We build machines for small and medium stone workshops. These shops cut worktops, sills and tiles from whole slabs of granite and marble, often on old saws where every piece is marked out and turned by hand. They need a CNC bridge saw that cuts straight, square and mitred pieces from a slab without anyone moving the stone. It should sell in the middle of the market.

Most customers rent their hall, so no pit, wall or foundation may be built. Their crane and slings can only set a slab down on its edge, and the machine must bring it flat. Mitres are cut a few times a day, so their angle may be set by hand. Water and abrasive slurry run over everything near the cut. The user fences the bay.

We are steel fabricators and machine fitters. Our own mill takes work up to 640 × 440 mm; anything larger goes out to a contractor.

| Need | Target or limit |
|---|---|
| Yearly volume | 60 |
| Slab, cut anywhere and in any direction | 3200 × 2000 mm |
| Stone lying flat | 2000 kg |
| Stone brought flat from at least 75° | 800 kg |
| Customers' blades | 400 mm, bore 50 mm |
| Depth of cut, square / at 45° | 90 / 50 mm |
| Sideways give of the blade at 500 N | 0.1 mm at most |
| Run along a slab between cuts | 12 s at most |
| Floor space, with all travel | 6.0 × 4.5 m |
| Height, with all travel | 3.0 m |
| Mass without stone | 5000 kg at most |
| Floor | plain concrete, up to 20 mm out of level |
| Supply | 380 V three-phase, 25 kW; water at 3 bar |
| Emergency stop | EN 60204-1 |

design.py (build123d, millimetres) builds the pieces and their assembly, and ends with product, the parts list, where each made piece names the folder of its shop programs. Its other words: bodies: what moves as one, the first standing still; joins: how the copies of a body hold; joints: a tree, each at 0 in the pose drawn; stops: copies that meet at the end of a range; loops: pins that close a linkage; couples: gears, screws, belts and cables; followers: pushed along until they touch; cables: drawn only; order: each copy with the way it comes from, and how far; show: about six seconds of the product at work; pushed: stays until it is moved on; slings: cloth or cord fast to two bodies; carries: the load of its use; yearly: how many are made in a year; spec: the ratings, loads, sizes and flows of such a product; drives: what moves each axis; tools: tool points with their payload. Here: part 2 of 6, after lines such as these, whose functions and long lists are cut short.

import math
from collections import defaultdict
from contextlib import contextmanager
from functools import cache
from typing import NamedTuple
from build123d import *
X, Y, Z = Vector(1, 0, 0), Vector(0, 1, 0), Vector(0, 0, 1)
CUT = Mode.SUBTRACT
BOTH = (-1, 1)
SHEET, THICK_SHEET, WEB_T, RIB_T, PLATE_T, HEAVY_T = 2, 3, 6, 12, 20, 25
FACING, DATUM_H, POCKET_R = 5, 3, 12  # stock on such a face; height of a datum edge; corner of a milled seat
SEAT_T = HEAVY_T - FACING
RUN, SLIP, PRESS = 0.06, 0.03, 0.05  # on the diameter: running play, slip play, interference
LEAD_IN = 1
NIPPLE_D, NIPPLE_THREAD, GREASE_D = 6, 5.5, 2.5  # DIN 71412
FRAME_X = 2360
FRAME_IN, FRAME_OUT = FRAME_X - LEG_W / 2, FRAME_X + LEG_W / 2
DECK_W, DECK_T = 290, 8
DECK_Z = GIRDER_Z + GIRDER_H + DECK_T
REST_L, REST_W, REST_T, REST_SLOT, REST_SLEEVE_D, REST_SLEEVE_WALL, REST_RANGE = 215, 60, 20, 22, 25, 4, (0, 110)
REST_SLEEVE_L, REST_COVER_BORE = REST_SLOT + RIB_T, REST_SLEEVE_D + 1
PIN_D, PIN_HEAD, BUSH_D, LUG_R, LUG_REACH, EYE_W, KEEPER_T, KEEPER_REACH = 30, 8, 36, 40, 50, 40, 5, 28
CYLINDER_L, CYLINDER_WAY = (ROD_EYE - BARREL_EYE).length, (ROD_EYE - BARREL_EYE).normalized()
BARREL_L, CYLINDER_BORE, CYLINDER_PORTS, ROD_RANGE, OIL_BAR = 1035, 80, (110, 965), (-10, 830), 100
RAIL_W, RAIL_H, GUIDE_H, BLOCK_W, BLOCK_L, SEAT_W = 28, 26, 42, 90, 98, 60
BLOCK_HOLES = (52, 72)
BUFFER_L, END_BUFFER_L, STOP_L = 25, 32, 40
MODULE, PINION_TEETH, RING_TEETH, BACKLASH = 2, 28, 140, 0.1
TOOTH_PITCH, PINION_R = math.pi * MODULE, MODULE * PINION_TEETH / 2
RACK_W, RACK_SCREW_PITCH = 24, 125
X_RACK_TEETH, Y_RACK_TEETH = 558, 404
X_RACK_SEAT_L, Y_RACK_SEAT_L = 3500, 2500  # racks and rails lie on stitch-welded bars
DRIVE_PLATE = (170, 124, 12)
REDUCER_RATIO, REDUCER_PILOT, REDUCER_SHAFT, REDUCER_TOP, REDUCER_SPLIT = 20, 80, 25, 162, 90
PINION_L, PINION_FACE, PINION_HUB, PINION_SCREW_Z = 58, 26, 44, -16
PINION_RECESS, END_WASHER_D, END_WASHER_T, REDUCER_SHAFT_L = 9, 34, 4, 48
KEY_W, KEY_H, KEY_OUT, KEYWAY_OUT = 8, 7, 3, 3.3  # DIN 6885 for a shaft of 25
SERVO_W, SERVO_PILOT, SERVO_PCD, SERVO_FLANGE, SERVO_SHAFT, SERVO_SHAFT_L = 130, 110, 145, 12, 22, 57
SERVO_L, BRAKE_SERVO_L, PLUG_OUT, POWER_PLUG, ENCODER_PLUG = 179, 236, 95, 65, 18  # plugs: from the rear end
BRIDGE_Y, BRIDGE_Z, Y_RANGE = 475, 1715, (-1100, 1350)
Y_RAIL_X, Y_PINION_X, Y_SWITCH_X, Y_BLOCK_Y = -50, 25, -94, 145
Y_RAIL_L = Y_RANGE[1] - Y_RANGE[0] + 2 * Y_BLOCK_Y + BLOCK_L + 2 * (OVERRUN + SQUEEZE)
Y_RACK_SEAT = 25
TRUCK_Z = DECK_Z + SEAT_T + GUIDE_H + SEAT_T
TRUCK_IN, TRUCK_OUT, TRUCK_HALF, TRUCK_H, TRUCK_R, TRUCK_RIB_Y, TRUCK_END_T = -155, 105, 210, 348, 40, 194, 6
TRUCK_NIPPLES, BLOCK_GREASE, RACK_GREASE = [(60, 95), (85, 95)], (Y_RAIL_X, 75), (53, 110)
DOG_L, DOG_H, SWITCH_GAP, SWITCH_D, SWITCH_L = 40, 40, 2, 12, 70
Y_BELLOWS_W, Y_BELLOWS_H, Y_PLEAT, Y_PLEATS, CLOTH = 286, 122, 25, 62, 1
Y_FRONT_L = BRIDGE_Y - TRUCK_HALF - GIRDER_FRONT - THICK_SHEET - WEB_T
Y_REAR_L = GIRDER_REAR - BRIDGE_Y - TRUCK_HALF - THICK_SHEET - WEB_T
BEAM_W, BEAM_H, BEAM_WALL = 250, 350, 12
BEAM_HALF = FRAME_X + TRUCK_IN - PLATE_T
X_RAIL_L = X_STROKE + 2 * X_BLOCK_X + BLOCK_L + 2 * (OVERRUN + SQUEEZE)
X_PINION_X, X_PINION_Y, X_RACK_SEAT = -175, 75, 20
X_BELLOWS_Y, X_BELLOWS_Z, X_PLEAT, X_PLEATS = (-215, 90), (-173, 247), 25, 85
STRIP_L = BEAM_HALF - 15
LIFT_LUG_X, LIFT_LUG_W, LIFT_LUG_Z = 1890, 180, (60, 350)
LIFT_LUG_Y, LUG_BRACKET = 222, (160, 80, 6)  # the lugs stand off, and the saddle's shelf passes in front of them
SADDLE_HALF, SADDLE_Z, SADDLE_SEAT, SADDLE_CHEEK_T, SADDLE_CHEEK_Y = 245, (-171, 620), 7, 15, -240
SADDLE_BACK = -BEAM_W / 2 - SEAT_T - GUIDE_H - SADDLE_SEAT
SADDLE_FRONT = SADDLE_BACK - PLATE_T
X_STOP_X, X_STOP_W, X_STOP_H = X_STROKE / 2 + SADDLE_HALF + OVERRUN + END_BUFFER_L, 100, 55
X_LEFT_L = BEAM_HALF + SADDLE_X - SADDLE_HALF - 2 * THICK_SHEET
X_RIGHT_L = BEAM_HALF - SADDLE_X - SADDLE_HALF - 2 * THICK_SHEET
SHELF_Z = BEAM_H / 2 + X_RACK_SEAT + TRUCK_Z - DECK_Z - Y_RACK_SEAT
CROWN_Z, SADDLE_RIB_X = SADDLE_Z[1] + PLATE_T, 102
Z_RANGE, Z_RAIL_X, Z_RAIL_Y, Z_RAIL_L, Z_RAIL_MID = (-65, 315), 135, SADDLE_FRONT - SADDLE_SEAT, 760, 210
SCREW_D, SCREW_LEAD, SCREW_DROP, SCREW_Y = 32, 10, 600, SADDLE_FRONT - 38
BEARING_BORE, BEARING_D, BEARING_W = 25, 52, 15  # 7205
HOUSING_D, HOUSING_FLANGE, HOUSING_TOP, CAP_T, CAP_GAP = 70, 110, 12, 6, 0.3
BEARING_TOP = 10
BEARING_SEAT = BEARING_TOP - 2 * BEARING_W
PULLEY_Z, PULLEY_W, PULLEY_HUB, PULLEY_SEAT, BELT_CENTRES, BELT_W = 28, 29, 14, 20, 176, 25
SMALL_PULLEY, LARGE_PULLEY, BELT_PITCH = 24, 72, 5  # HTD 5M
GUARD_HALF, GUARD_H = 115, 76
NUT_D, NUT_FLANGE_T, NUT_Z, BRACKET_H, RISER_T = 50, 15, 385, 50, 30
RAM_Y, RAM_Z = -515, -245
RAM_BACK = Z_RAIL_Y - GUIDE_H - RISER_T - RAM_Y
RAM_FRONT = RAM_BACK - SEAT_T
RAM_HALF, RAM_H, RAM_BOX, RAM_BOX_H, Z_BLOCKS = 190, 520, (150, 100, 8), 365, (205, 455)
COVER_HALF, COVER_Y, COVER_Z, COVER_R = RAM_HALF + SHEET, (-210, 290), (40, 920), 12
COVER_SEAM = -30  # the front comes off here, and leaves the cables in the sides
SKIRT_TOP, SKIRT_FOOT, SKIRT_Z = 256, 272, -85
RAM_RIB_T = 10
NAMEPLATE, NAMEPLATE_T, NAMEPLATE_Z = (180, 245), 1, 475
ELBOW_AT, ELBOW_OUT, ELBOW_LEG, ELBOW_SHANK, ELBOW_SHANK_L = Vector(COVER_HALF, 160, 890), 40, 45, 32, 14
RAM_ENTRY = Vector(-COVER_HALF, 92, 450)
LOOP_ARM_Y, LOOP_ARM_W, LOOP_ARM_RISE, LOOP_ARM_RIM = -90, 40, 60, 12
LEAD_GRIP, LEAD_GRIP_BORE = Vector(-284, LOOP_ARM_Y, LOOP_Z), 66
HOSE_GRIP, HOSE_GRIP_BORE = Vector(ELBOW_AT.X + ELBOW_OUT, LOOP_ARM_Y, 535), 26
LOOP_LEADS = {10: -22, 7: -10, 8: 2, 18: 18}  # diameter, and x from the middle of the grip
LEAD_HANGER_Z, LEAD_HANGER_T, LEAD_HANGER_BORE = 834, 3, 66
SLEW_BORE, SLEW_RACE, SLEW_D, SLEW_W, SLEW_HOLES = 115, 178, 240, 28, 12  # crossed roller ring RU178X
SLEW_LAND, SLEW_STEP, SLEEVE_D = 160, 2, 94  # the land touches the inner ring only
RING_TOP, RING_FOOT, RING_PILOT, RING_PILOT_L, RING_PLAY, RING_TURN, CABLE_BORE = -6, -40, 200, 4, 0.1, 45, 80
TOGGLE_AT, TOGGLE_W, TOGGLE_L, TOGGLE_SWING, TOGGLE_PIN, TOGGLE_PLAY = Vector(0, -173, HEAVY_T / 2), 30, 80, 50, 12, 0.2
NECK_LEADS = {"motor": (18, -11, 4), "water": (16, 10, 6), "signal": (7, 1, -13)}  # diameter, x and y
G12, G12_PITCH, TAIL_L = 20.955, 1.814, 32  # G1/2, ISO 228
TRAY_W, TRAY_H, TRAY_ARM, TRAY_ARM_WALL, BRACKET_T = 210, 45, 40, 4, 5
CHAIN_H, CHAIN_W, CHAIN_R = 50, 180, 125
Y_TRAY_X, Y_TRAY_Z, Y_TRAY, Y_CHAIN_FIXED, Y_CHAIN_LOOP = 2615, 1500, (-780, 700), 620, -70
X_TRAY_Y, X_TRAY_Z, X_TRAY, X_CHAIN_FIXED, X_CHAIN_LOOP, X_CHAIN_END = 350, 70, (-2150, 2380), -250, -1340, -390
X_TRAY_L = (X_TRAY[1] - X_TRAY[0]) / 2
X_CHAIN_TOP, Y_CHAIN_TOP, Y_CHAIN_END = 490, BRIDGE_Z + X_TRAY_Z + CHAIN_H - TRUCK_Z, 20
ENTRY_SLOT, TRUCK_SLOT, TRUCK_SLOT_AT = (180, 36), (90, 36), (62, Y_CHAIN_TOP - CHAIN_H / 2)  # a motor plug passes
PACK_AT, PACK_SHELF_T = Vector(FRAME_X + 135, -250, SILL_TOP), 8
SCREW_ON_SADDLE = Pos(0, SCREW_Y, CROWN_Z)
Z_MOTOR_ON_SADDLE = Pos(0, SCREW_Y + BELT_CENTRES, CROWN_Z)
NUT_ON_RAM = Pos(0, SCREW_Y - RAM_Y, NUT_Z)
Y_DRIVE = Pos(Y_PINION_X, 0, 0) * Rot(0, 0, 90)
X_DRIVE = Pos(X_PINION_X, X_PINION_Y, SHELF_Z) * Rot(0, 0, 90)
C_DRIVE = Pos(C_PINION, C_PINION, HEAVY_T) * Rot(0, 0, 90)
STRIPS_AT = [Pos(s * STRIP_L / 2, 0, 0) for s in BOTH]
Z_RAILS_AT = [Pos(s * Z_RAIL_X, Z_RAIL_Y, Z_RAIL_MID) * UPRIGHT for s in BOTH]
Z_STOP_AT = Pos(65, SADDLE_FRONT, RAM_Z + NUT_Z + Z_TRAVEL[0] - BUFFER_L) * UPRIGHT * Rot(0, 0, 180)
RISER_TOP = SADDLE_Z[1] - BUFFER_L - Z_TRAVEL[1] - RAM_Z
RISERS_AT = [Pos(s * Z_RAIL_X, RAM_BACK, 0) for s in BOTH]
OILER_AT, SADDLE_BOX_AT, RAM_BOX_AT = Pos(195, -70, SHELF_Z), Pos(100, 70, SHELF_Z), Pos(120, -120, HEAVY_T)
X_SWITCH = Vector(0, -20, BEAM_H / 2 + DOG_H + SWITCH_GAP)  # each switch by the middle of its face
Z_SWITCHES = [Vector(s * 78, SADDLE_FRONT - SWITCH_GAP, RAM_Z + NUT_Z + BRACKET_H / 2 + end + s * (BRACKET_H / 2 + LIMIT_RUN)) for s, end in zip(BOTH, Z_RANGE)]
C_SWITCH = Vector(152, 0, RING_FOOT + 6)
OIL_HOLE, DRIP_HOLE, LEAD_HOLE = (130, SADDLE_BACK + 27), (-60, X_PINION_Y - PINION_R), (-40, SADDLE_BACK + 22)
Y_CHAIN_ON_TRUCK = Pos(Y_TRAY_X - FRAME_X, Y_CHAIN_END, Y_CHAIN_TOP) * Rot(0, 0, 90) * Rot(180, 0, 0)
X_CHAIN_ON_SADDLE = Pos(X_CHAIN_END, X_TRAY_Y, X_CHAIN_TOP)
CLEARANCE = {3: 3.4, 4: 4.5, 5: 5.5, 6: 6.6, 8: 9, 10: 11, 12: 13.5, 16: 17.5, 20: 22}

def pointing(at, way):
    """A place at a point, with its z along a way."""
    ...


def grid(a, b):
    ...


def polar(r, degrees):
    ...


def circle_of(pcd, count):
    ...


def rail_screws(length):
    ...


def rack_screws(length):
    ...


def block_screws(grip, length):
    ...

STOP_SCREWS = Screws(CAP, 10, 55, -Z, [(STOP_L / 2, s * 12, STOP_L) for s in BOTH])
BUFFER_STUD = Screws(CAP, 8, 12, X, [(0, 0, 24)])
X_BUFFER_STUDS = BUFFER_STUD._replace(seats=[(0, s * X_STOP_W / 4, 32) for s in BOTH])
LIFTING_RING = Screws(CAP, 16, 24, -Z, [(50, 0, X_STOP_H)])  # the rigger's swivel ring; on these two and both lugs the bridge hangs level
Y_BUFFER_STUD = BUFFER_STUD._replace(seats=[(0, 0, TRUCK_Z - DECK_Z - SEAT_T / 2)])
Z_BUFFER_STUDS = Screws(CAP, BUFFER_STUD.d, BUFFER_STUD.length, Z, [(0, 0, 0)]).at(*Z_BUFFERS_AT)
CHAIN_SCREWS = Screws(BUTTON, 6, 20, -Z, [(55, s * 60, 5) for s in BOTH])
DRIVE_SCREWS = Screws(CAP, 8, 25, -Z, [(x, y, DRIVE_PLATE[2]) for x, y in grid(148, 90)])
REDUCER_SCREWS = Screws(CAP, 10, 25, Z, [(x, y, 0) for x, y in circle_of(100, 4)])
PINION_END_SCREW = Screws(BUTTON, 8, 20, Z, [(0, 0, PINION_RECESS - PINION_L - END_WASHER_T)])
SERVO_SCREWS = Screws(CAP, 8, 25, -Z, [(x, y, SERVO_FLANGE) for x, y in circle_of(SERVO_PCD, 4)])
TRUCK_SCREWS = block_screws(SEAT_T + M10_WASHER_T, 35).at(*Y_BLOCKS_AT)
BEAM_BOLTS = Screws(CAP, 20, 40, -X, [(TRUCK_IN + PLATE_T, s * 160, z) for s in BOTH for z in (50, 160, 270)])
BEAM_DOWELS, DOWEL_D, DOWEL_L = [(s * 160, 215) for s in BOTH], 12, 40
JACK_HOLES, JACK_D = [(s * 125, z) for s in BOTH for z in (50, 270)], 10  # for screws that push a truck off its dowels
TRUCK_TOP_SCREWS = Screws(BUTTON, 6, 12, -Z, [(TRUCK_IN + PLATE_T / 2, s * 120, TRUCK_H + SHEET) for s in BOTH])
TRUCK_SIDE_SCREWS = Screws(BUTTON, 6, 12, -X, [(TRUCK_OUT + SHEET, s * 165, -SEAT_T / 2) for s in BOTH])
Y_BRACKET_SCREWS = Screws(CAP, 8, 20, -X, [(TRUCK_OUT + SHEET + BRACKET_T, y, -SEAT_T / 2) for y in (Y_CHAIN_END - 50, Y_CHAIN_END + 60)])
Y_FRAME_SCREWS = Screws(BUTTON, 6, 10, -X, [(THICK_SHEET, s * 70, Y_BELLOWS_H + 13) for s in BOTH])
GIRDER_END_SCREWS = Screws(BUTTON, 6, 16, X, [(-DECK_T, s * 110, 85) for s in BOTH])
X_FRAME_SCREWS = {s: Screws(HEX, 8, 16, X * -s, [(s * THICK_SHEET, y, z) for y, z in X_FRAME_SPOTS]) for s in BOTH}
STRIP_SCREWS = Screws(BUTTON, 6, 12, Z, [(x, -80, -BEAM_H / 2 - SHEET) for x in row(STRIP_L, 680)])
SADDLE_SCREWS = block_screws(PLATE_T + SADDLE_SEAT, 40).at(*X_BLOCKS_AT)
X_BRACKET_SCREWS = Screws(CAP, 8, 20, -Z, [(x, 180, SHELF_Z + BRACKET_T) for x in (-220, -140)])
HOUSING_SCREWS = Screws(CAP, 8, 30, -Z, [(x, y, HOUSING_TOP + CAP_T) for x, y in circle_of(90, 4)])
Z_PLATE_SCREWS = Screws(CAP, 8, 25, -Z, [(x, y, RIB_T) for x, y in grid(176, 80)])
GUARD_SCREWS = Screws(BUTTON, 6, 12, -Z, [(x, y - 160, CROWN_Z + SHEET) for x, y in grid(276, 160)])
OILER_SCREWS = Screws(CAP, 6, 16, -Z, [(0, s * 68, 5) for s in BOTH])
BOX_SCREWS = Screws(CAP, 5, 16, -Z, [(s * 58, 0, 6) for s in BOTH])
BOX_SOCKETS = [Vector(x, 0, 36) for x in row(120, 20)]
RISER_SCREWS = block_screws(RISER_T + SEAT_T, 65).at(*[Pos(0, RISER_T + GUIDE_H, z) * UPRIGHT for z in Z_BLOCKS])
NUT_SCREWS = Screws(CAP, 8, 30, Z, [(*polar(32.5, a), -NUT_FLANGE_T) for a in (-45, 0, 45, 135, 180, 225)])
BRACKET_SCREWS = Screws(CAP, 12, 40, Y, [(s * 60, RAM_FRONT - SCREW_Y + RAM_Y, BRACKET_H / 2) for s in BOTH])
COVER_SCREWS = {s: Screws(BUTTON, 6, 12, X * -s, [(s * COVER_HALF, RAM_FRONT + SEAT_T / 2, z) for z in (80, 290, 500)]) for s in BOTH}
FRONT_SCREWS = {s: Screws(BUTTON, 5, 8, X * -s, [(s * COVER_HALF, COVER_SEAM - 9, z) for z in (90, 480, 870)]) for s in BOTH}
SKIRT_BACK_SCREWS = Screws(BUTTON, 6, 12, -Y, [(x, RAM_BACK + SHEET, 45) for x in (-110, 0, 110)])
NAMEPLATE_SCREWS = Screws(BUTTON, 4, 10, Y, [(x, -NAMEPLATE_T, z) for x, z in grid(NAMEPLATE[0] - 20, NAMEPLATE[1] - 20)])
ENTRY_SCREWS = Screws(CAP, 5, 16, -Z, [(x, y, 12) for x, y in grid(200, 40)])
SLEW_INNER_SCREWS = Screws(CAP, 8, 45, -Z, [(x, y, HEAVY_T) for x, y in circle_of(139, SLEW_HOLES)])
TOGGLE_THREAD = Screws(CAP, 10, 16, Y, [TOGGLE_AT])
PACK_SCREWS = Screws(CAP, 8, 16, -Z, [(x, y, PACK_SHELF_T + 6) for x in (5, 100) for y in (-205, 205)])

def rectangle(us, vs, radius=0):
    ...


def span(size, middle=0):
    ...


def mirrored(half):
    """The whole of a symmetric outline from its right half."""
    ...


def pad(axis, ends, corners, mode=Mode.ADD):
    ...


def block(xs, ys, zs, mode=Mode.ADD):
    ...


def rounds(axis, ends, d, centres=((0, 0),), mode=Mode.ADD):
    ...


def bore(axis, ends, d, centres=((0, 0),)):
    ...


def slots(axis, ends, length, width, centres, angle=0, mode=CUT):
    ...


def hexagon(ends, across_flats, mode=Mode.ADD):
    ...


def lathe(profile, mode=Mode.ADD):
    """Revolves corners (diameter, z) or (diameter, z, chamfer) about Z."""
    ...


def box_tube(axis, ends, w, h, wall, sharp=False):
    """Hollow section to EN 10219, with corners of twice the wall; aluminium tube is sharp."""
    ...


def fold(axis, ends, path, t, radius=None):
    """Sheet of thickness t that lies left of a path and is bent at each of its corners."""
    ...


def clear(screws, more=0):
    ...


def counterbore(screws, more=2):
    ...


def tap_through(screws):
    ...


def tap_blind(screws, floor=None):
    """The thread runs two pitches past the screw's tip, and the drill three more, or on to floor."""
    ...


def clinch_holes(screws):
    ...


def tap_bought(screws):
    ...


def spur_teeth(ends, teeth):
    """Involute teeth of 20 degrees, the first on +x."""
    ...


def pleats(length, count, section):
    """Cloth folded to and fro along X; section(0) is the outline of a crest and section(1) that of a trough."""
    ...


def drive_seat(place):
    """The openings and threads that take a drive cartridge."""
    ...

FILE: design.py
@cache
def make_slab_rest():
    """Lies along the rim; flipped up by hand, past upright, its weight keeps it on its stop and it holds a slab on the tipped table."""
    ends = span(REST_T, -PLATE_T - REST_SLOT / 2)
    with BuildPart() as p:
        pad(Y, ends, [(0, -REST_W / 2), (0, REST_W / 2), (-REST_L, REST_W / 2, 6), (-REST_L, -REST_W / 2, 6)])
        rounds(Y, ends, REST_W)
        bore(Y, ends, REST_SLEEVE_D + 0.3)
    return p.part


@cache
def make_rest_sleeve():
    """Goes in through the cover; the bolt clamps it to the pad, and the arm turns on it."""
    ends = -PLATE_T - REST_SLEEVE_L, -PLATE_T
    with BuildPart() as p:
        rounds(Y, ends, REST_SLEEVE_D)
        bore(Y, ends, REST_SLEEVE_D - 2 * REST_SLEEVE_WALL)
    return p.part


@cache
def make_cylinder_barrel():
    with BuildPart() as p:
        rounds(X, span(EYE_W), 70)
        block(span(EYE_W), span(50), (0, 60))
        lathe([(0, 60), (95, 60, 4), (95, BARREL_L, 4), (0, BARREL_L)])
        rounds(X, (0, 68), 30, [(0, z) for z in CYLINDER_PORTS])
        bore(Z, (90, BARREL_L - 45), CYLINDER_BORE)
        bore(Z, (90, BARREL_L), 45)
        bore(X, span(EYE_W), PIN_D)
    return p.part


@cache
def make_cylinder_rod():
    with BuildPart() as p:
        rounds(X, span(EYE_W), 70)
        block(span(EYE_W), span(50), (-70, 0))
        rounds(Z, (100 - CYLINDER_L, -70), 45 - 0.1)
        rounds(Z, (100 - CYLINDER_L, 160 - CYLINDER_L), CYLINDER_BORE - 0.1)
        bore(X, span(EYE_W), PIN_D)
    return p.part


@cache
def make_hydraulic_pack():
    with BuildPart() as p:
        block(span(230), span(440), (PACK_SHELF_T, PACK_SHELF_T + 6))
        pad(Z, (PACK_SHELF_T, 290), rectangle(span(230), span(370), 20))  # tank
        rounds(Z, (290, 590), 170, [(0, -70)])  # pump motor
        rounds(Z, (590, 640), 180, [(0, -70)])
        block((70, 112), (-115, -25), (430, 520))
        block((-60, 40), (125, 185), (290, 420))  # valve block
        rounds(Z, (420, 450), 26, [(-30, 155)])  # lowering throttle
        rounds(Z, (290, 325), 50, [(75, 70)])  # filler
        clear(PACK_SCREWS)
    return p.part


# ---------------------------------------------------------------- guides and racks
def rail_section(play=0.0):
    w = RAIL_W / 2 + play
    return mirrored([(w, 0), (w, 8), (w - 4, 12), (w - 4, 15), (w, 19), (w, RAIL_H - 2 + play), (w - 2, RAIL_H + play)])


def rail(length):
    with BuildPart() as p:
        pad(X, span(length), rail_section())
        counterbore(rail_screws(length), 1)
    return p.part


@cache
def make_x_rail():
    return rail(X_RAIL_L)


@cache
def make_y_rail():
    return rail(Y_RAIL_L)


@cache
def make_z_rail():
    return rail(Z_RAIL_L)


@cache
def make_guide_block():
    with BuildPart() as p:
        block(span(BLOCK_L), span(60), (6, GUIDE_H - 2))
        block(span(70), span(BLOCK_W), (GUIDE_H - 16, GUIDE_H))
        pad(X, span(BLOCK_L), rail_section(0.01), CUT)
        tap_through(block_screws(0, 16))
    return p.part


def seat(length, ys, edge, height):
    """A bar along X, milled down to z = 0 but for a datum shoulder, which reaches from its first side to y = edge."""
    pad(X, span(length), [(ys[0], -height), (ys[1], -height), (ys[1], 0), (edge, 0), (edge, DATUM_H), (ys[0], DATUM_H)])


def rail_seat(length, width=SEAT_W, height=SEAT_T):
    with BuildPart() as p:
        seat(length, span(width), -RAIL_W / 2, height)
        tap_through(rail_screws(length))
    return p.part


@cache
def make_x_rail_seat():
    return rail_seat(X_RAIL_L)


@cache
def make_y_rail_seat():
    return rail_seat(Y_RAIL_L)


@cache
def make_z_rail_seat():
    return rail_seat(Z_RAIL_L, 36, SADDLE_SEAT)


@cache
def make_block_seat():
    with BuildPart() as p:
        seat(80, span(BLOCK_W + 10), -BLOCK_W / 2, SADDLE_SEAT)
        bore(Z, (-SADDLE_SEAT, 0), CLEARANCE[SADDLE_SCREWS.d], grid(*BLOCK_HOLES))
    return p.part


@cache
def make_stop_block():
    with BuildPart() as p:
        block((0, STOP_L), span(45), (0, STOP_L))
        clear(STOP_SCREWS)
        tap_blind(BUFFER_STUD)
    return p.part


@cache
def make_x_stop():
    with BuildPart() as p:
        block((0, 80), span(X_STOP_W), (0, X_STOP_H))
        tap_blind(X_BUFFER_STUDS)
        tap_blind(LIFTING_RING)
    return p.part


@cache
def make_y_stop():
    with BuildPart() as p:
        block((0, 100), span(40), (0, 92))
        tap_blind(Y_BUFFER_STUD)
    return p.part


def buffer(d, length):
    with BuildPart() as p:
        lathe([(0, -length), (d, -length, 2), (d, 0), (BUFFER_STUD.d, 0), (BUFFER_STUD.d, BUFFER_STUD.length), (0, BUFFER_STUD.length)])
    return p.part


@cache
def make_buffer():
    return buffer(30, BUFFER_L)


@cache
def make_end_buffer():
    return buffer(40, END_BUFFER_L)


def rack(teeth):
    """Along X with its teeth toward -y, and a gap in the middle."""
    slope, tips, roots = math.tan(math.radians(20)), -RACK_W / 2, 2.25 * MODULE - RACK_W / 2
    land, foot = (TOOTH_PITCH / 2 - BACKLASH) / 2 - MODULE * slope, (TOOTH_PITCH / 2 - BACKLASH) / 2 + 1.25 * MODULE * slope
    half = teeth * TOOTH_PITCH / 2
    flanks = [((k + 0.5) * TOOTH_PITCH - half + u, v) for k in range(teeth) for u, v in ((-foot, roots), (-land, tips), (land, tips), (foot, roots))]
    with BuildPart() as p:
        pad(Z, (0, RACK_W), [(-half, roots), *flanks, (half, roots), (half, RACK_W / 2), (-half, RACK_W / 2)])
        counterbore(rack_screws(2 * half), 1)
    return p.part


@cache
def make_x_rack():
    return rack(X_RACK_TEETH)


@cache
def make_y_rack():
    return rack(Y_RACK_TEETH)


def rack_seat(length, height):
    with BuildPart() as p:
        seat(length, (18, -7), RACK_W / 2, height)
        tap_blind(rack_screws(length))
    return p.part


@cache
def make_x_rack_seat():
    return rack_seat(X_RACK_SEAT_L, X_RACK_SEAT)


@cache
def make_y_rack_seat():
    return rack_seat(Y_RACK_SEAT_L, Y_RACK_SEAT)


@cache
def make_home_dog():
    with BuildPart() as p:
        block(span(16), span(DOG_L), (0, DOG_H))
    return p.part


@cache
def make_proximity_switch():
    with BuildPart() as p:
        lathe([(0, 0), (SWITCH_D, 0, 0.5), (SWITCH_D, SWITCH_L - 8), (10, SWITCH_L - 8), (10, SWITCH_L), (0, SWITCH_L)])
    return p.part


# ---------------------------------------------------------------- drive cartridge
@cache
def make_drive_plate():
    with BuildPart() as p:
        pad(Z, (0, DRIVE_PLATE[2]), rectangle(span(DRIVE_PLATE[0]), span(DRIVE_PLATE[1]), 10))
        bore(Z, (0, DRIVE_PLATE[2]), REDUCER_PILOT)
        clear(REDUCER_SCREWS)
        clear(DRIVE_SCREWS, 0.5)  # the play sets the mesh
    return p.part


@cache
def make_reducer():
    with BuildPart() as p:
        face = DRIVE_PLATE[2]
        lathe([(0, face - 5), (REDUCER_PILOT - RUN, face - 5, LEAD_IN), (REDUCER_PILOT - RUN, face), (115, face), (115, 112, 3), (100, 112), (100, REDUCER_TOP), (0, REDUCER_TOP)])
        pad(Z, (REDUCER_TOP - 30, REDUCER_TOP), rectangle(span(SERVO_W), span(SERVO_W), 10))
        bore(Z, (0, REDUCER_SPLIT), 35.1)
        bore(Z, (REDUCER_SPLIT, REDUCER_TOP), 48.1)
        bore(Z, (REDUCER_TOP - 6, REDUCER_TOP), SERVO_PILOT)
        tap_bought(REDUCER_SCREWS)
        tap_bought(SERVO_SCREWS.at(Pos(0, 0, REDUCER_TOP)))
    return p.part


@cache
def make_reducer_output():
    with BuildPart() as p:
        lathe([(0, -REDUCER_SHAFT_L), (REDUCER_SHAFT - SLIP, -REDUCER_SHAFT_L, LEAD_IN), (REDUCER_SHAFT - SLIP, 0), (35, 0), (35, REDUCER_SPLIT), (0, REDUCER_SPLIT)])
        block((0, REDUCER_SHAFT / 2 + KEY_OUT), span(KEY_W - SLIP), (4 - REDUCER_SHAFT_L, -4))
        tap_bought(PINION_END_SCREW)
    return p.part


@cache
def make_reducer_input():
    with BuildPart() as p:
        rounds(Z, (REDUCER_SPLIT + 0.5, REDUCER_TOP - 10), 48)
        bore(Z, (REDUCER_TOP - SERVO_SHAFT_L, REDUCER_TOP), SERVO_SHAFT)
        block((0, SERVO_SHAFT / 2 + 2.8), span(6), (REDUCER_TOP - SERVO_SHAFT_L, REDUCER_TOP), CUT)
    return p.part


def servo_case(length):
    """Its flange lies on z = 0 and its two sockets face +x."""
    half = SERVO_W / 2
    with BuildPart() as p:
        pad(Z, (0, SERVO_FLANGE), rectangle(span(SERVO_W), span(SERVO_W), 10))
        pad(Z, (SERVO_FLANGE, length - 35), mirrored([(25, -half), (half, -25), (half, 25), (25, half)]))
        lathe([(0, -5), (SERVO_PILOT - RUN, -5, LEAD_IN), (SERVO_PILOT - RUN, 0), (112, 0), (112, length, 5), (0, length)])
        rounds(X, (0, PLUG_OUT), 30, [(0, length - POWER_PLUG)])
        rounds(X, (0, PLUG_OUT), 22, [(0, length - ENCODER_PLUG)])
        bore(Z, (-5, 130), 30.1)
        clear(SERVO_SCREWS)
    return p.part


@cache
def make_servo():
    return servo_case(SERVO_L)


@cache
def make_brake_servo():
    return servo_case(BRAKE_SERVO_L)


@cache
def make_servo_rotor():
    with BuildPart() as p:
        lathe([(0, -SERVO_SHAFT_L), (SERVO_SHAFT - SLIP, -SERVO_SHAFT_L, LEAD_IN), (SERVO_SHAFT - SLIP, -7), (30, -7), (30, 129.9), (0, 129.9)])
        block((0, SERVO_SHAFT / 2 + 2.5), span(6 - SLIP), (3 - SERVO_SHAFT_L, -14))
    return p.part


def make_brake_servo_rotor():
    return make_servo_rotor()


@cache
def make_pinion():
    with BuildPart() as p:
        spur_teeth((-PINION_L, PINION_FACE - PINION_L), PINION_TEETH)
        lathe([(0, -PINION_L), (PINION_HUB, -PINION_L), (PINION_HUB, 0, LEAD_IN), (0, 0)])
        lathe([(0, -PINION_L), (REDUCER_SHAFT, -PINION_L), (REDUCER_SHAFT, -LEAD_IN), (REDUCER_SHAFT + 2 * LEAD_IN, 0), (0, 0)], CUT)
        block((0, REDUCER_SHAFT / 2 + KEYWAY_OUT), span(KEY_W), (-PINION_L, 0), CUT)
        bore(Z, (-PINION_L, PINION_RECESS - PINION_L), END_WASHER_D + 1)
        bore(X, (0, PINION_HUB / 2), 6, [(0, PINION_SCREW_Z)])
    return p.part


@cache
def make_end_washer():
    """Draws the pinion against the shoulder of the reducer's shaft."""
    with BuildPart() as p:
        rounds(Z, (0, END_WASHER_T), END_WASHER_D)
        bore(Z, (0, END_WASHER_T), CLEARANCE[PINION_END_SCREW.d])
    return p.part


# ---------------------------------------------------------------- trucks
@cache
def make_truck_plate():
    with BuildPart() as p:
        pad(Z, (-SEAT_T, 0), rectangle((TRUCK_IN, TRUCK_OUT), span(2 * TRUCK_HALF)))
        drive_seat(Y_DRIVE)
        clear(TRUCK_SCREWS, 2)  # the blocks find their rails before these are tightened
        bore(Z, (-SEAT_T, 0), 14, [(x, s * y) for x, y in (BLOCK_GREASE, RACK_GREASE) for s in BOTH])
        bore(Z, (-SEAT_T, 0), SWITCH_D, [(Y_SWITCH_X, 0)])
        for screws in (TRUCK_SIDE_SCREWS, Y_BRACKET_SCREWS):
            tap_blind(screws)
    return p.part


@cache
def make_truck_upright():
    ends = TRUCK_IN, TRUCK_IN + PLATE_T
    with BuildPart() as p:
        pad(X, ends, rectangle(span(2 * (TRUCK_HALF - TRUCK_END_T)), (0, TRUCK_H)))
        slots(X, ends, 200, 90, [(0, 150)])  # cables into the beam
        clear(BEAM_BOLTS)
        bore(X, ends, DOWEL_D, BEAM_DOWELS)
        bore(X, ends, JACK_D, JACK_HOLES)
        tap_blind(TRUCK_TOP_SCREWS)
    return p.part


@cache
def make_truck_rib():
    with BuildPart() as p:
        pad(Y, span(RIB_T), [(0, 0), (225, 0), (225, 25), (25, 320), (0, 320)])
    return p.part


@cache
def make_left_truck_cover():
    with BuildPart() as p:
        fold(Y, span(2 * TRUCK_HALF), [(TRUCK_OUT + SHEET, -75), (TRUCK_OUT + SHEET, TRUCK_H + SHEET), (TRUCK_IN - PLATE_T, TRUCK_H + SHEET)], SHEET, TRUCK_R)
        clear(TRUCK_TOP_SCREWS)
        clear(TRUCK_SIDE_SCREWS)
    return p.part


@cache
def make_right_truck_cover():
    with BuildPart() as p:
        add(make_left_truck_cover())
        slots(X, (TRUCK_OUT, TRUCK_OUT + SHEET), 90, 10, [(y, z - 40) for _, y, z in Y_BRACKET_SCREWS.seats], 90)  # it lifts out behind the slackened chain bracket
    return p.part


@cache
def make_truck_end():
    with BuildPart() as p:
        pad(Y, span(TRUCK_END_T), [(TRUCK_IN, 0), (TRUCK_OUT - 0.5, 0), (TRUCK_OUT - 0.5, TRUCK_H - 0.5, TRUCK_R), (TRUCK_IN, TRUCK_H - 0.5)])
        bore(Y, span(TRUCK_END_T), Y_FRAME_SCREWS.d, [(x, z + DECK_Z - TRUCK_Z) for _, x, z in Y_FRAME_SCREWS.seats])
        bore(Y, span(TRUCK_END_T), NIPPLE_D, TRUCK_NIPPLES)
    return p.part


@cache
def make_truck_entry_end():
    with BuildPart() as p:
        add(make_truck_end())
        slots(Y, span(TRUCK_END_T), *TRUCK_SLOT, [TRUCK_SLOT_AT], 90)
    return p.part


@cache
def make_edge_grommet():
    half = TRUCK_END_T / 2
    with BuildPart() as p:
        for ends, more, mode in (((half, half + 3), 10, Mode.ADD), ((-half - 2, half), 0.6, Mode.ADD), ((-half - 2, half + 3), -8, CUT)):
            slots(Y, ends, TRUCK_SLOT[0] + more, TRUCK_SLOT[1] + more, [TRUCK_SLOT_AT], 90, mode)
    return p.part


@cache
def make_y_bellows_frame():
    """Lies on the truck, which backs it where it meets the buffer; its screws stand above the folds."""
    with BuildPart() as p:
        pad(X, (0, THICK_SHEET), mirrored([(DECK_W / 2, 2), (DECK_W / 2, Y_BELLOWS_H), (85, Y_BELLOWS_H), (85, Y_BELLOWS_H + 24, 6)]))
        pad(X, (0, THICK_SHEET), rectangle(span(2 * TRUCK_OUT), (-10, Y_RACK_SEAT + RACK_W + 3), 4), CUT)
        clear(Y_FRAME_SCREWS)
    return p.part


@cache
def make_y_bellows_end():
    """Takes the screws that pass through the girder's end, and stays above its weld."""
    with BuildPart() as p:
        pad(X, (0, WEB_T), rectangle(span(DECK_W), (10, Y_BELLOWS_H)))
        tap_through(GIRDER_END_SCREWS)
    return p.part


def y_bellows(length):
    def section(trough):
        w, h = Y_BELLOWS_W / 2 - trough * Y_PLEAT, Y_BELLOWS_H - trough * Y_PLEAT
        return mirrored([(w - CLOTH, h - CLOTH), (w - CLOTH, 2), (w, 2), (w, h)])

    with BuildPart() as p:
        pleats(length, Y_PLEATS, section)
    return p.part


@cache
def make_folding_bellows_y_front():
    return y_bellows(Y_FRONT_L)


@cache
def make_folding_bellows_y_rear():
    return y_bellows(Y_REAR_L)


# ---------------------------------------------------------------- bridge
@cache
def make_beam():
    with BuildPart() as p:
        box_tube(X, span(2 * BEAM_HALF), BEAM_W, BEAM_H, BEAM_WALL)
        tap_through(STRIP_SCREWS.at(*STRIPS_AT))
    return p.part


@cache
def make_beam_end():
    truck = Pos(PLATE_T - TRUCK_IN, 0, TRUCK_Z - BRIDGE_Z)
    with BuildPart() as p:
        pad(X, (0, PLATE_T), rectangle(span(-2 * SADDLE_CHEEK_Y), (-BEAM_H / 2 - 15, SHELF_Z + 3), 6))
        slots(X, (0, PLATE_T), 200, 90, [(0, truck.position.Z + 150)])
        tap_through(BEAM_BOLTS.at(truck))
        bore(X, (0, PLATE_T), DOWEL_D, [(y, z + truck.position.Z) for y, z in BEAM_DOWELS])
        tap_through(X_FRAME_SCREWS[-1])
        tap_through(X_FRAME_SCREWS[1].at(Rot(0, 0, 180)))
    return p.part


@cache
def make_lifting_lug():
    low, high = LIFT_LUG_Z
    with BuildPart() as p:
        pad(Y, (0, PLATE_T), mirrored([(LIFT_LUG_W / 2, 0), (LIFT_LUG_W / 2, high - low, 25)]))
        bore(Y, (0, PLATE_T), 60, [(0, high - low - 85)])
    return p.part


@cache
def make_lug_bracket():
    with BuildPart() as p:
        box_tube(Y, (BEAM_W / 2, LIFT_LUG_Y), *LUG_BRACKET)
    return p.part


@cache
def make_drip_strip():
    with BuildPart() as p:
        fold(X, span(STRIP_L), [(-60, -BEAM_H / 2), (X_BELLOWS_Y[0], -BEAM_H / 2), (X_BELLOWS_Y[0], -BEAM_H / 2 - 16)], SHEET)
        clear(STRIP_SCREWS)
    return p.part


@cache
def make_x_bellows_frame():
    """Straddles rails and rack; its bolts stand outside the folds."""
    (front, back), (low, high), depth = X_BELLOWS_Y, X_BELLOWS_Z, X_PLEAT + 1
    with BuildPart() as p:
        pad(X, (0, THICK_SHEET), [(SADDLE_CHEEK_Y, low), (front + depth, low), (front + depth, high - depth, 4), (back - depth, high - depth, 4),
                                  (back - depth, BEAM_H / 2 + 2), (back + 27, BEAM_H / 2 + 2), (back + 27, SHELF_Z, 4), (SADDLE_CHEEK_Y, SHELF_Z, 4)])
        clear(X_FRAME_SCREWS[1])
    return p.part


def x_bellows(length):
    def section(trough):
        front, high = X_BELLOWS_Y[0] + trough * X_PLEAT, X_BELLOWS_Z[1] - trough * X_PLEAT
        back, low, hem = X_BELLOWS_Y[1] - trough * X_PLEAT, X_BELLOWS_Z[0], BEAM_H / 2 + 2
        return [(front, low), (front + CLOTH, low), (front + CLOTH, high - CLOTH), (back - CLOTH, high - CLOTH), (back - CLOTH, hem), (back, hem), (back, high), (front, high)]

    with BuildPart() as p:
        pleats(length, X_PLEATS, section)
    return p.part


@cache
def make_folding_bellows_x_left():
    return x_bellows(X_LEFT_L)


@cache
def make_folding_bellows_x_right():
    return x_bellows(X_RIGHT_L)


# ---------------------------------------------------------------- cable trays
def tray(ends, chain_at):
    """Along X; the chain lies on z = 0."""
    with BuildPart() as p:
        fold(X, ends, [(-TRAY_W / 2, TRAY_H), (-TRAY_W / 2, -THICK_SHEET), (TRAY_W / 2, -THICK_SHEET), (TRAY_W / 2, TRAY_H)], THICK_SHEET)
        clear(CHAIN_SCREWS.at(Pos(chain_at, 0, 0)))
    return p.part


@cache
def make_x_tray():
    return tray((X_TRAY[0], X_TRAY[0] + X_TRAY_L), X_CHAIN_FIXED)


@cache
def make_y_tray():
    return tray(Y_TRAY, Y_CHAIN_FIXED)


def tray_arm(length):
    with BuildPart() as p:
        box_tube(X, (0, length), TRAY_ARM, TRAY_ARM, TRAY_ARM_WALL)
    return p.part


@cache
def make_x_tray_arm():
    return tray_arm(X_TRAY_Y + TRAY_W / 2 - BEAM_W / 2)


@cache
def make_y_tray_arm():
    return tray_arm(Y_TRAY_X + TRAY_W / 2 - FRAME_OUT)


@cache
def make_chain_end():
    with BuildPart() as p:
        pad(X, (0, 40), rectangle(span(CHAIN_W), (0, CHAIN_H), 4))
        block((0, 70), span(CHAIN_W - 20), (0, 5))
        pad(X, (0, 40), rectangle(span(CHAIN_W - 12), (8, CHAIN_H - 8), 4), CUT)
        clear(CHAIN_SCREWS)
    return p.part


@cache
def make_y_chain_bracket():
    foot = TRUCK_OUT + SHEET
    with BuildPart() as p:
        fold(Y, (Y_CHAIN_END - 75, Y_CHAIN_END + 85), [(Y_TRAY_X - FRAME_X + CHAIN_W / 2, Y_CHAIN_TOP + BRACKET_T), (foot, Y_CHAIN_TOP + BRACKET_T), (foot, -30)], BRACKET_T)
        clear(Y_BRACKET_SCREWS)
        clear(CHAIN_SCREWS.at(Y_CHAIN_ON_TRUCK))
    return p.part


@cache
def make_x_chain_bracket():
    with BuildPart() as p:
        fold(X, (X_CHAIN_END - 10, -120), [(165, SHELF_Z), (210, SHELF_Z), (210, X_CHAIN_TOP - BRACKET_T), (X_TRAY_Y + CHAIN_W / 2, X_CHAIN_TOP - BRACKET_T)], BRACKET_T)
        clear(X_BRACKET_SCREWS)
        clear(CHAIN_SCREWS.at(X_CHAIN_ON_SADDLE))
    return p.part


@cache
def make_cable_entry():
    with BuildPart() as p:
        pad(Z, (0, 12), rectangle(span(220), span(60), 8))
        slots(Z, (0, 12), ENTRY_SLOT[0], 22, [(0, 0)])
        clear(ENTRY_SCREWS)
    return p.part


@cache
def make_sensor_box():
    with BuildPart() as p:
        pad(Z, (0, 6), rectangle(span(132), span(30), 6))
        block(span(100), span(30), (6, 22))
        rounds(Z, (22, BOX_SOCKETS[0].Z), 14, [(at.X, 0) for at in BOX_SOCKETS])
        clear(BOX_SCREWS)
    return p.part

# ---------------------------------------------------------------- saddle and Z drive
@cache
def make_saddle():
    ends, half = (SADDLE_FRONT, SADDLE_BACK), SADDLE_HALF - SADDLE_CHEEK_T
    with BuildPart() as p:
        pad(Y, ends, mirrored([(half, SADDLE_Z[0]), (half, SHELF_Z + 10), (165, SHELF_Z + 65, 20), (165, SADDLE_Z[1])]))
        clear(SADDLE_SCREWS)
        tap_through(rail_screws(Z_RAIL_L).at(*Z_RAILS_AT))
        tap_through(STOP_SCREWS.at(Z_STOP_AT))
        bore(Y, ends, SWITCH_D, [(at.X, at.Z) for at in Z_SWITCHES])
    return p.part


@cache
def make_saddle_cheek():
    """Edges the saddle and takes a bellows frame; its tongue reaches between the rails and meets the buffers."""
    tip, half = -BEAM_W / 2 - 9, X_STOP_W / 2
    with BuildPart() as p:
        pad(X, span(SADDLE_CHEEK_T), [(SADDLE_CHEEK_Y, SADDLE_Z[0], 4), (SADDLE_BACK, SADDLE_Z[0]), (SADDLE_BACK, -half, 8), (tip, -half, 4), (tip, half, 4),
                                      (SADDLE_BACK, half, 8), (SADDLE_BACK, SHELF_Z), (SADDLE_CHEEK_Y, SHELF_Z, 4)])
        tap_through(X_FRAME_SCREWS[1].at(Pos(SADDLE_CHEEK_T / 2, 0, 0)))
    return p.part


@cache
def make_saddle_shelf():
    ends = SHELF_Z - PLATE_T, SHELF_Z
    with BuildPart() as p:
        pad(Z, ends, [(-SADDLE_HALF, SADDLE_BACK), (SADDLE_HALF, SADDLE_BACK), (SADDLE_HALF, 135, 15), (-20, 135, 15), (-100, 205, 15), (-SADDLE_HALF, 205, 15)])
        drive_seat(X_DRIVE)
        bore(Z, ends, 18, [OIL_HOLE, DRIP_HOLE, LEAD_HOLE])
        for s in BOTH:
            tap_blind(X_FRAME_SCREWS[s].at(Pos(s * SADDLE_HALF, 0, 0)))
        bore(Z, ends, SWITCH_D, [(X_SWITCH.X, X_SWITCH.Y)])
        for screws in (X_BRACKET_SCREWS, OILER_SCREWS.at(OILER_AT), BOX_SCREWS.at(SADDLE_BOX_AT)):
            tap_through(screws)
    return p.part


@cache
def make_saddle_rib():
    with BuildPart() as p:
        pad(X, span(RIB_T), [(0, 0), (215, 0), (120, SADDLE_Z[1] - SHELF_Z), (0, SADDLE_Z[1] - SHELF_Z)])
    return p.part


def loop_arm(grip, d):
    """Reaches out and up from a rib of the saddle, and ends in an eye for a grommet."""
    root, ends = math.copysign(SADDLE_RIB_X + RIB_T / 2, grip.X) - grip.X, (0, BRACKET_T)
    low, high = span(LOOP_ARM_W)
    with BuildPart() as p:
        pad(Y, ends, [(root, low - LOOP_ARM_RISE), (0, low), (0, high), (root, high - LOOP_ARM_RISE)])
        rounds(Y, ends, d + 2 * LOOP_ARM_RIM)
        bore(Y, ends, d)
    return p.part


@cache
def make_lead_arm():
    return loop_arm(LEAD_GRIP, LEAD_GRIP_BORE)


@cache
def make_hose_arm():
    return loop_arm(HOSE_GRIP, HOSE_GRIP_BORE)


def arm_grommet(d, leads):
    """The arm's eye closes it on the leads."""
    low, high = -BRACKET_T - 3, 8
    with BuildPart() as p:
        lathe([(0, low), (d + 0.6, low, 1), (d + 0.6, 0), (d + 12, 0), (d + 12, high, 1), (0, high)])
        for lead, x in leads.items():
            bore(Z, (low, high), lead, [(x, 0)])
    return p.part


@cache
def make_lead_grommet():
    return arm_grommet(LEAD_GRIP_BORE, LOOP_LEADS)


@cache
def make_hose_grommet():
    return arm_grommet(HOSE_GRIP_BORE, {NECK_LEADS["water"][0]: 0})


@cache
def make_saddle_crown():
    ends = SADDLE_Z[1], CROWN_Z
    with BuildPart() as p:
        pad(Z, ends, rectangle(span(330), (SCREW_Y - 58, 0), 10))
        pad(Z, ends, rectangle(span(SERVO_W + 10), (SCREW_Y + BELT_CENTRES - 75, 20), 10), CUT)
        bore(Z, ends, HOUSING_D, [(0, SCREW_Y)])
        for screws in (HOUSING_SCREWS.at(SCREW_ON_SADDLE), Z_PLATE_SCREWS.at(Z_MOTOR_ON_SADDLE), GUARD_SCREWS, Z_BUFFER_STUDS):
            tap_through(screws)
    return p.part


@cache
def make_screw_housing():
    with BuildPart() as p:
        lathe([(45, -32), (HOUSING_D - RUN, -32, LEAD_IN), (HOUSING_D - RUN, 0), (HOUSING_FLANGE, 0), (HOUSING_FLANGE, HOUSING_TOP, 0.5),
               (BEARING_D, HOUSING_TOP, 0.5), (BEARING_D, BEARING_SEAT), (45, BEARING_SEAT)])
        clear(HOUSING_SCREWS)
    return p.part


@cache
def make_bearing_cap():
    """Its spigot clamps the outer rings, and its flange stays clear of the housing."""
    flange, top = HOUSING_TOP + CAP_GAP, HOUSING_TOP + CAP_T
    with BuildPart() as p:
        lathe([(45, BEARING_TOP), (BEARING_D - RUN, BEARING_TOP, 0.5), (BEARING_D - RUN, flange), (HOUSING_FLANGE, flange), (HOUSING_FLANGE, top, 0.5), (45, top, 0.5)])
        clear(HOUSING_SCREWS)
    return p.part


@cache
def make_bearing_inner_ring():
    with BuildPart() as p:
        lathe([(BEARING_BORE, 0, 0.6), (38, 0), (38, BEARING_W), (BEARING_BORE, BEARING_W, 0.6)])
    return p.part


@cache
def make_bearing_outer_ring():
    with BuildPart() as p:
        lathe([(38.1, 0, 1), (BEARING_D, 0, 0.6), (BEARING_D, BEARING_W, 0.6), (38.1, BEARING_W, 1)])
    return p.part


@cache
def make_locknut():
    with BuildPart() as p:
        lathe([(BEARING_BORE, 0), (38, 0, 2), (38, 12, 0.5), (BEARING_BORE, 12)])
        with PolarLocations(19, 4):
            Box(4, 5, 30, mode=CUT)
    return p.part


@cache
def make_ball_screw():
    top = PULLEY_Z + PULLEY_W + PULLEY_HUB
    with BuildPart() as p:
        lathe([(0, -SCREW_DROP), (SCREW_D, -SCREW_DROP, 2), (SCREW_D, BEARING_SEAT), (BEARING_BORE, BEARING_SEAT), (BEARING_BORE, PULLEY_Z, LEAD_IN),
               (PULLEY_SEAT - SLIP, PULLEY_Z), (PULLEY_SEAT - SLIP, top, LEAD_IN), (0, top)])
        block((0, PULLEY_SEAT / 2 + 2), span(6 - SLIP), (PULLEY_Z + 5, top - 2))
    return p.part


@cache
def make_ball_nut():
    with BuildPart() as p:
        lathe([(SCREW_D + 0.1, -NUT_FLANGE_T), (80, -NUT_FLANGE_T), (80, 0), (NUT_D - RUN, 0), (NUT_D - RUN, 75, LEAD_IN), (SCREW_D + 0.1, 75)])
        block(span(80), span(62), (-NUT_FLANGE_T, 75), Mode.INTERSECT)
        clear(NUT_SCREWS)
    return p.part


@cache
def make_nut_bracket():
    with BuildPart() as p:
        block(span(170), (RAM_BACK - NUT_ON_RAM.position.Y, 34), (0, BRACKET_H))
        lathe([(0, 0), (NUT_D + 2 * LEAD_IN, 0), (NUT_D, LEAD_IN), (NUT_D, BRACKET_H), (0, BRACKET_H)], CUT)  # ball nut to DIN 69051-5
        tap_blind(NUT_SCREWS)
        tap_blind(BRACKET_SCREWS)
    return p.part


def pulley_d(teeth):
    return round(teeth * BELT_PITCH / math.pi - 1.14, 1)


def pulley(teeth, shaft, hub):
    """Teeth from z = 0 up, between two flanges, and a hub with a set screw over the key."""
    d = pulley_d(teeth)
    with BuildPart() as p:
        rounds(Z, (0, PULLEY_W), d)
        bore(Z, (0, PULLEY_W), 3, circle_of(d - 1.2, teeth))
        for ends in ((0, 1.5), (PULLEY_W - 1.5, PULLEY_W)):
            rounds(Z, ends, d + 5)
        rounds(Z, (PULLEY_W, PULLEY_W + PULLEY_HUB), hub)
        bore(Z, (0, PULLEY_W + PULLEY_HUB), shaft)
        block((0, shaft / 2 + 2.8), span(6), (0, PULLEY_W + PULLEY_HUB), CUT)
        bore(X, (0, hub / 2), 5, [(0, PULLEY_W + PULLEY_HUB / 2)])
    return p.part


@cache
def make_motor_pulley():
    return pulley(SMALL_PULLEY, SERVO_SHAFT, 40)


@cache
def make_screw_pulley():
    return pulley(LARGE_PULLEY, PULLEY_SEAT, 40)


@cache
def make_toothed_belt():
    large, small = pulley_d(LARGE_PULLEY) / 2, pulley_d(SMALL_PULLEY) / 2
    lean = math.degrees(math.asin((large - small) / BELT_CENTRES))
    with BuildPart() as p:
        for more, mode in ((2, Mode.ADD), (0.03, CUT)):
            u, v = polar(small + more, lean)
            pad(Z, (0, BELT_W), mirrored([polar(large + more, lean), (u, v + BELT_CENTRES)]), mode)
            rounds(Z, (0, BELT_W), 2 * (large + more), mode=mode)
            rounds(Z, (0, BELT_W), 2 * (small + more), [(0, BELT_CENTRES)], mode)
    return p.part


@cache
def make_z_motor_plate():
    with BuildPart() as p:
        pad(Z, (0, RIB_T), rectangle(span(210), span(140), 10))
        bore(Z, (0, RIB_T), SERVO_PILOT)
        tap_through(SERVO_SCREWS.at(Rot(180, 0, 0)))
        slots(Z, (0, RIB_T), 25, 9, [s[:2] for s in Z_PLATE_SCREWS.seats], 90)  # these tension the belt
    return p.part


@cache
def make_belt_guard():
    low, high = CROWN_Z, CROWN_Z + GUARD_H
    with BuildPart() as p:
        fold(Y, (SCREW_Y - 58, 0), mirrored([(-GUARD_HALF - 40, low), (-GUARD_HALF, low), (-GUARD_HALF, high)]), SHEET)
        clear(GUARD_SCREWS, 0.4)
    return p.part


@cache
def make_belt_guard_end():
    with BuildPart() as p:
        pad(Y, (-SHEET, 0), mirrored([(GUARD_HALF, RIB_T + 2), (GUARD_HALF, GUARD_H, 1.5 * SHEET)]))
    return p.part


@cache
def make_oiler():
    with BuildPart() as p:
        block(span(60), span(160), (0, 5))
        pad(Z, (5, 95), rectangle(span(90), span(110), 12))
        rounds(Z, (95, 135), 60, [(-10, 0)])
        clear(OILER_SCREWS)
    return p.part


# ---------------------------------------------------------------- ram and C drive
@cache
def make_ram_plate():
    with BuildPart() as p:
        pad(Y, (RAM_FRONT, RAM_BACK), rectangle(span(2 * RAM_HALF), (0, RAM_H)))
        clear(RISER_SCREWS.at(*RISERS_AT))
        clear(BRACKET_SCREWS.at(NUT_ON_RAM))
        tap_through(SKIRT_BACK_SCREWS)
        for s in BOTH:
            tap_blind(COVER_SCREWS[s])
    return p.part


@cache
def make_riser():
    with BuildPart() as p:
        block(span(BLOCK_W), (0, RISER_T), (Z_BLOCKS[0] - 45, RISER_TOP))
        clear(RISER_SCREWS)
    return p.part


@cache
def make_ram_foot():
    swing = math.radians(TOGGLE_SWING)
    notch = 2 * TOGGLE_AT.Z * math.tan(swing) + TOGGLE_W / math.cos(swing)  # its lower edges stop the toggle
    with BuildPart() as p:
        pad(Z, (0, HEAVY_T), mirrored([(RAM_HALF, COVER_Y[0] + 4, COVER_R), (RAM_HALF, RAM_FRONT)]))
        block(span(notch), (COVER_Y[0], TOGGLE_AT.Y), (0, HEAVY_T), CUT)
        bore(Z, (0, HEAVY_T), SLEEVE_D + 2)
        bore(Z, (0, DATUM_H), SLEW_LAND)
        bore(Z, (0, HEAVY_T), SWITCH_D, [(C_SWITCH.X, C_SWITCH.Y)])
        drive_seat(C_DRIVE)
        clear(SLEW_INNER_SCREWS)
        tap_through(BOX_SCREWS.at(RAM_BOX_AT))
        tap_blind(TOGGLE_THREAD)
    return p.part


@cache
def make_slewing_seat():
    """Centres the bearing's inner ring under the ram's foot, holds the outer ring clear of it, and lines the cable way."""
    land, pilot, low = SLEW_LAND - RUN, SLEW_BORE - RUN, -SLEW_STEP - 10
    with BuildPart() as p:
        lathe([(CABLE_BORE, low, 2), (pilot, low, LEAD_IN), (pilot, -SLEW_STEP), (land, -SLEW_STEP), (land, DATUM_H, 0.5),
               (SLEEVE_D, DATUM_H), (SLEEVE_D, HEAVY_T, LEAD_IN), (CABLE_BORE, HEAVY_T, 2)])
        clear(SLEW_INNER_SCREWS)
    return p.part


@cache
def make_stop_toggle():
    """Hangs in the way of the neck's lug, which swings it to either side: the swivel is stopped a little past its range."""
    ends = -PLATE_T - TOGGLE_PLAY / 2, -TOGGLE_PLAY / 2
    with BuildPart() as p:
        pad(Y, ends, mirrored([(TOGGLE_W / 2, -TOGGLE_L, 4), (TOGGLE_W / 2, 0)]))
        rounds(Y, ends, TOGGLE_W)
        bore(Y, ends, TOGGLE_PIN + 0.2)
    return p.part


@cache
def make_shoulder_screw():
    d, length, shoulder = TOGGLE_THREAD.d, TOGGLE_THREAD.length, PLATE_T + TOGGLE_PLAY
    with BuildPart() as p:
        lathe([(0, -length), (d, -length, 0.6), (d, 0), (TOGGLE_PIN, 0), (TOGGLE_PIN, shoulder), (18, shoulder), (18, shoulder + 9, 1), (0, shoulder + 9)])
        hexagon((shoulder + 4, shoulder + 9), 6, CUT)
    return p.part


@cache
def make_ram_box():
    with BuildPart() as p:
        box_tube(Z, (0, RAM_BOX_H), *RAM_BOX)
    return p.part


@cache
def make_ram_rib():
    with BuildPart() as p:
        pad(X, span(RAM_RIB_T), [(-25, 0), (175, 0), (175, 260), (130, 260), (-25, 25)])
    return p.part


@cache
def make_ram_cover():
    front = COVER_Y[0]
    with BuildPart() as p:
        fold(Z, (COVER_Z[0] + 1, COVER_Z[1]), mirrored([(-COVER_HALF, COVER_SEAM), (-COVER_HALF, front)]), SHEET, COVER_R)
        for s in BOTH:
            clear(FRONT_SCREWS[s], 1)
        clear(NAMEPLATE_SCREWS.at(Pos(0, front, NAMEPLATE_Z)))
    return p.part


def cover_side(side):
    pad(X, (side * RAM_HALF, side * COVER_HALF), rectangle((COVER_SEAM + 1, COVER_Y[1]), COVER_Z, 3))
    clear(COVER_SCREWS[side])


@cache
def make_left_cover_side():
    with BuildPart() as p:
        cover_side(-1)
        slots(X, (-COVER_HALF, 0), *ENTRY_SLOT, [(RAM_ENTRY.Y, RAM_ENTRY.Z)])
        clinch_holes(ENTRY_SCREWS.at(pointing(RAM_ENTRY, -X)))
    return p.part


@cache
def make_right_cover_side():
    with BuildPart() as p:
        cover_side(1)
        bore(X, (0, COVER_HALF), ELBOW_SHANK + 0.5, [(ELBOW_AT.Y, ELBOW_AT.Z)])
    return p.part


@cache
def make_cover_strip():
    with BuildPart() as p:
        pad(X, (RAM_HALF - BRACKET_T, RAM_HALF), rectangle((COVER_SEAM - 18, COVER_SEAM + 12), (COVER_Z[0] + 20, COVER_Z[1] - 20), 3))
        tap_through(FRONT_SCREWS[1])
    return p.part


@cache
def make_ram_cover_lid():
    with BuildPart() as p:
        fold(X, span(2 * RAM_HALF), [(RAM_FRONT - 4, RAM_H + 5), (RAM_FRONT - 4, COVER_Z[1]), (COVER_Y[0] + SHEET, COVER_Z[1])], SHEET)
        fillet(p.edges().filter_by(Axis.Z).group_by(Axis.Y)[0], COVER_R)
    return p.part


@cache
def make_lead_hanger():
    with BuildPart() as p:
        pad(Z, (-LEAD_HANGER_T, 0), mirrored([(55, -48, 10), (RAM_HALF, -5), (RAM_HALF, 48)]))
        bore(Z, (-LEAD_HANGER_T, 0), LEAD_HANGER_BORE)
    return p.part


def lead_holes(ends):
    for d, x, y in NECK_LEADS.values():
        bore(Z, ends, d + 0.2, [(x, y)])


@cache
def make_hanger_grommet():
    d, (low, high) = LEAD_HANGER_BORE, (-LEAD_HANGER_T - 1, 8)
    with BuildPart() as p:
        lathe([(0, low), (d + 0.6, low, 1), (d + 0.6, 0), (d + 12, 0), (d + 12, high, 1), (0, high)])
        lead_holes((low, high))
    return p.part


@cache
def make_skirt_front():
    with BuildPart() as p:
        pad(Y, (0, SHEET), mirrored([(SKIRT_FOOT, SKIRT_Z), (SKIRT_TOP, COVER_Z[0], COVER_R + SHEET)]))
    return p.part


@cache
def make_skirt_side():
    with BuildPart() as p:
        fold(Y, span(-2 * (COVER_Y[0] + SHEET)), [(SKIRT_FOOT, SKIRT_Z), (SKIRT_TOP, COVER_Z[0]), (RAM_HALF, COVER_Z[0])], SHEET, COVER_R)
    return p.part


@cache
def make_skirt_back():
    """Closes the skirt behind the ring gear, and reaches under the Z rails and the ball screw while the blade cuts."""
    rear, rails = SADDLE_FRONT - RAM_Y - 14, Z_RAIL_Y - RAIL_H - RAM_Y
    with BuildPart() as p:
        fold(X, span(2 * RAM_HALF - 2), [(RAM_BACK, 60), (RAM_BACK, SKIRT_Z), (rear, SKIRT_Z)], SHEET)
        for s in BOTH:
            block(span(RAIL_W + 8, s * Z_RAIL_X), (rails - 3, rear), (SKIRT_Z, 0), CUT)
        clear(SKIRT_BACK_SCREWS)
    return p.part


@cache
def make_nameplate():
    with BuildPart() as p:
        pad(Y, (-NAMEPLATE_T, 0), rectangle(span(NAMEPLATE[0]), span(NAMEPLATE[1]), 5))
        clear(NAMEPLATE_SCREWS)
    return p.part


ELBOW_PORTS = [pointing((0, -ELBOW_LEG, ELBOW_OUT), -Y), pointing((0, 0, -ELBOW_SHANK_L), -Z)]
VALVE_PORTS = [pointing((65, s * 33, 0), Y * s) for s in (1, -1)]
G12_DEPTH = 14


def g12_ports(ports):
    with Locations(*[port * Pos(0, 0, -G12_DEPTH / 2) for port in ports]):
        Cylinder(G12 / 2, G12_DEPTH, mode=CUT)


@cache
def make_hose_elbow():
    """Its shank points to -z and its mouth to -y."""
    with BuildPart() as p:
        rounds(Z, (-ELBOW_SHANK_L, 0), ELBOW_SHANK)
        lathe([(0, 0), (42, 0), (42, ELBOW_OUT + 26, 8), (0, ELBOW_OUT + 26)])
        rounds(Y, (-ELBOW_LEG, 0), 34, [(0, ELBOW_OUT)])
        bore(Z, (-ELBOW_SHANK_L, ELBOW_OUT + 10), 15)
        bore(Y, (-ELBOW_LEG, 0), 14, [(0, ELBOW_OUT)])
        g12_ports(ELBOW_PORTS)
    return p.part


@cache
def make_elbow_nut():
    with BuildPart() as p:
        hexagon((0, 7), 41)
        bore(Z, (0, 7), ELBOW_SHANK)
    return p.part


def roller_track(d):
    middle = -SLEW_W / 2 - SLEW_STEP
    return [(d, middle - 8), (d + 16, middle), (d, middle + 8)]


@cache
def make_slewing_inner_ring():
    race, low = SLEW_RACE - 0.2, -SLEW_W - SLEW_STEP
    with BuildPart() as p:
        lathe([(SLEW_BORE, low, LEAD_IN), (race, low), *roller_track(race), (race, -SLEW_STEP), (SLEW_BORE, -SLEW_STEP, LEAD_IN)])
        tap_bought(SLEW_INNER_SCREWS)
    return p.part
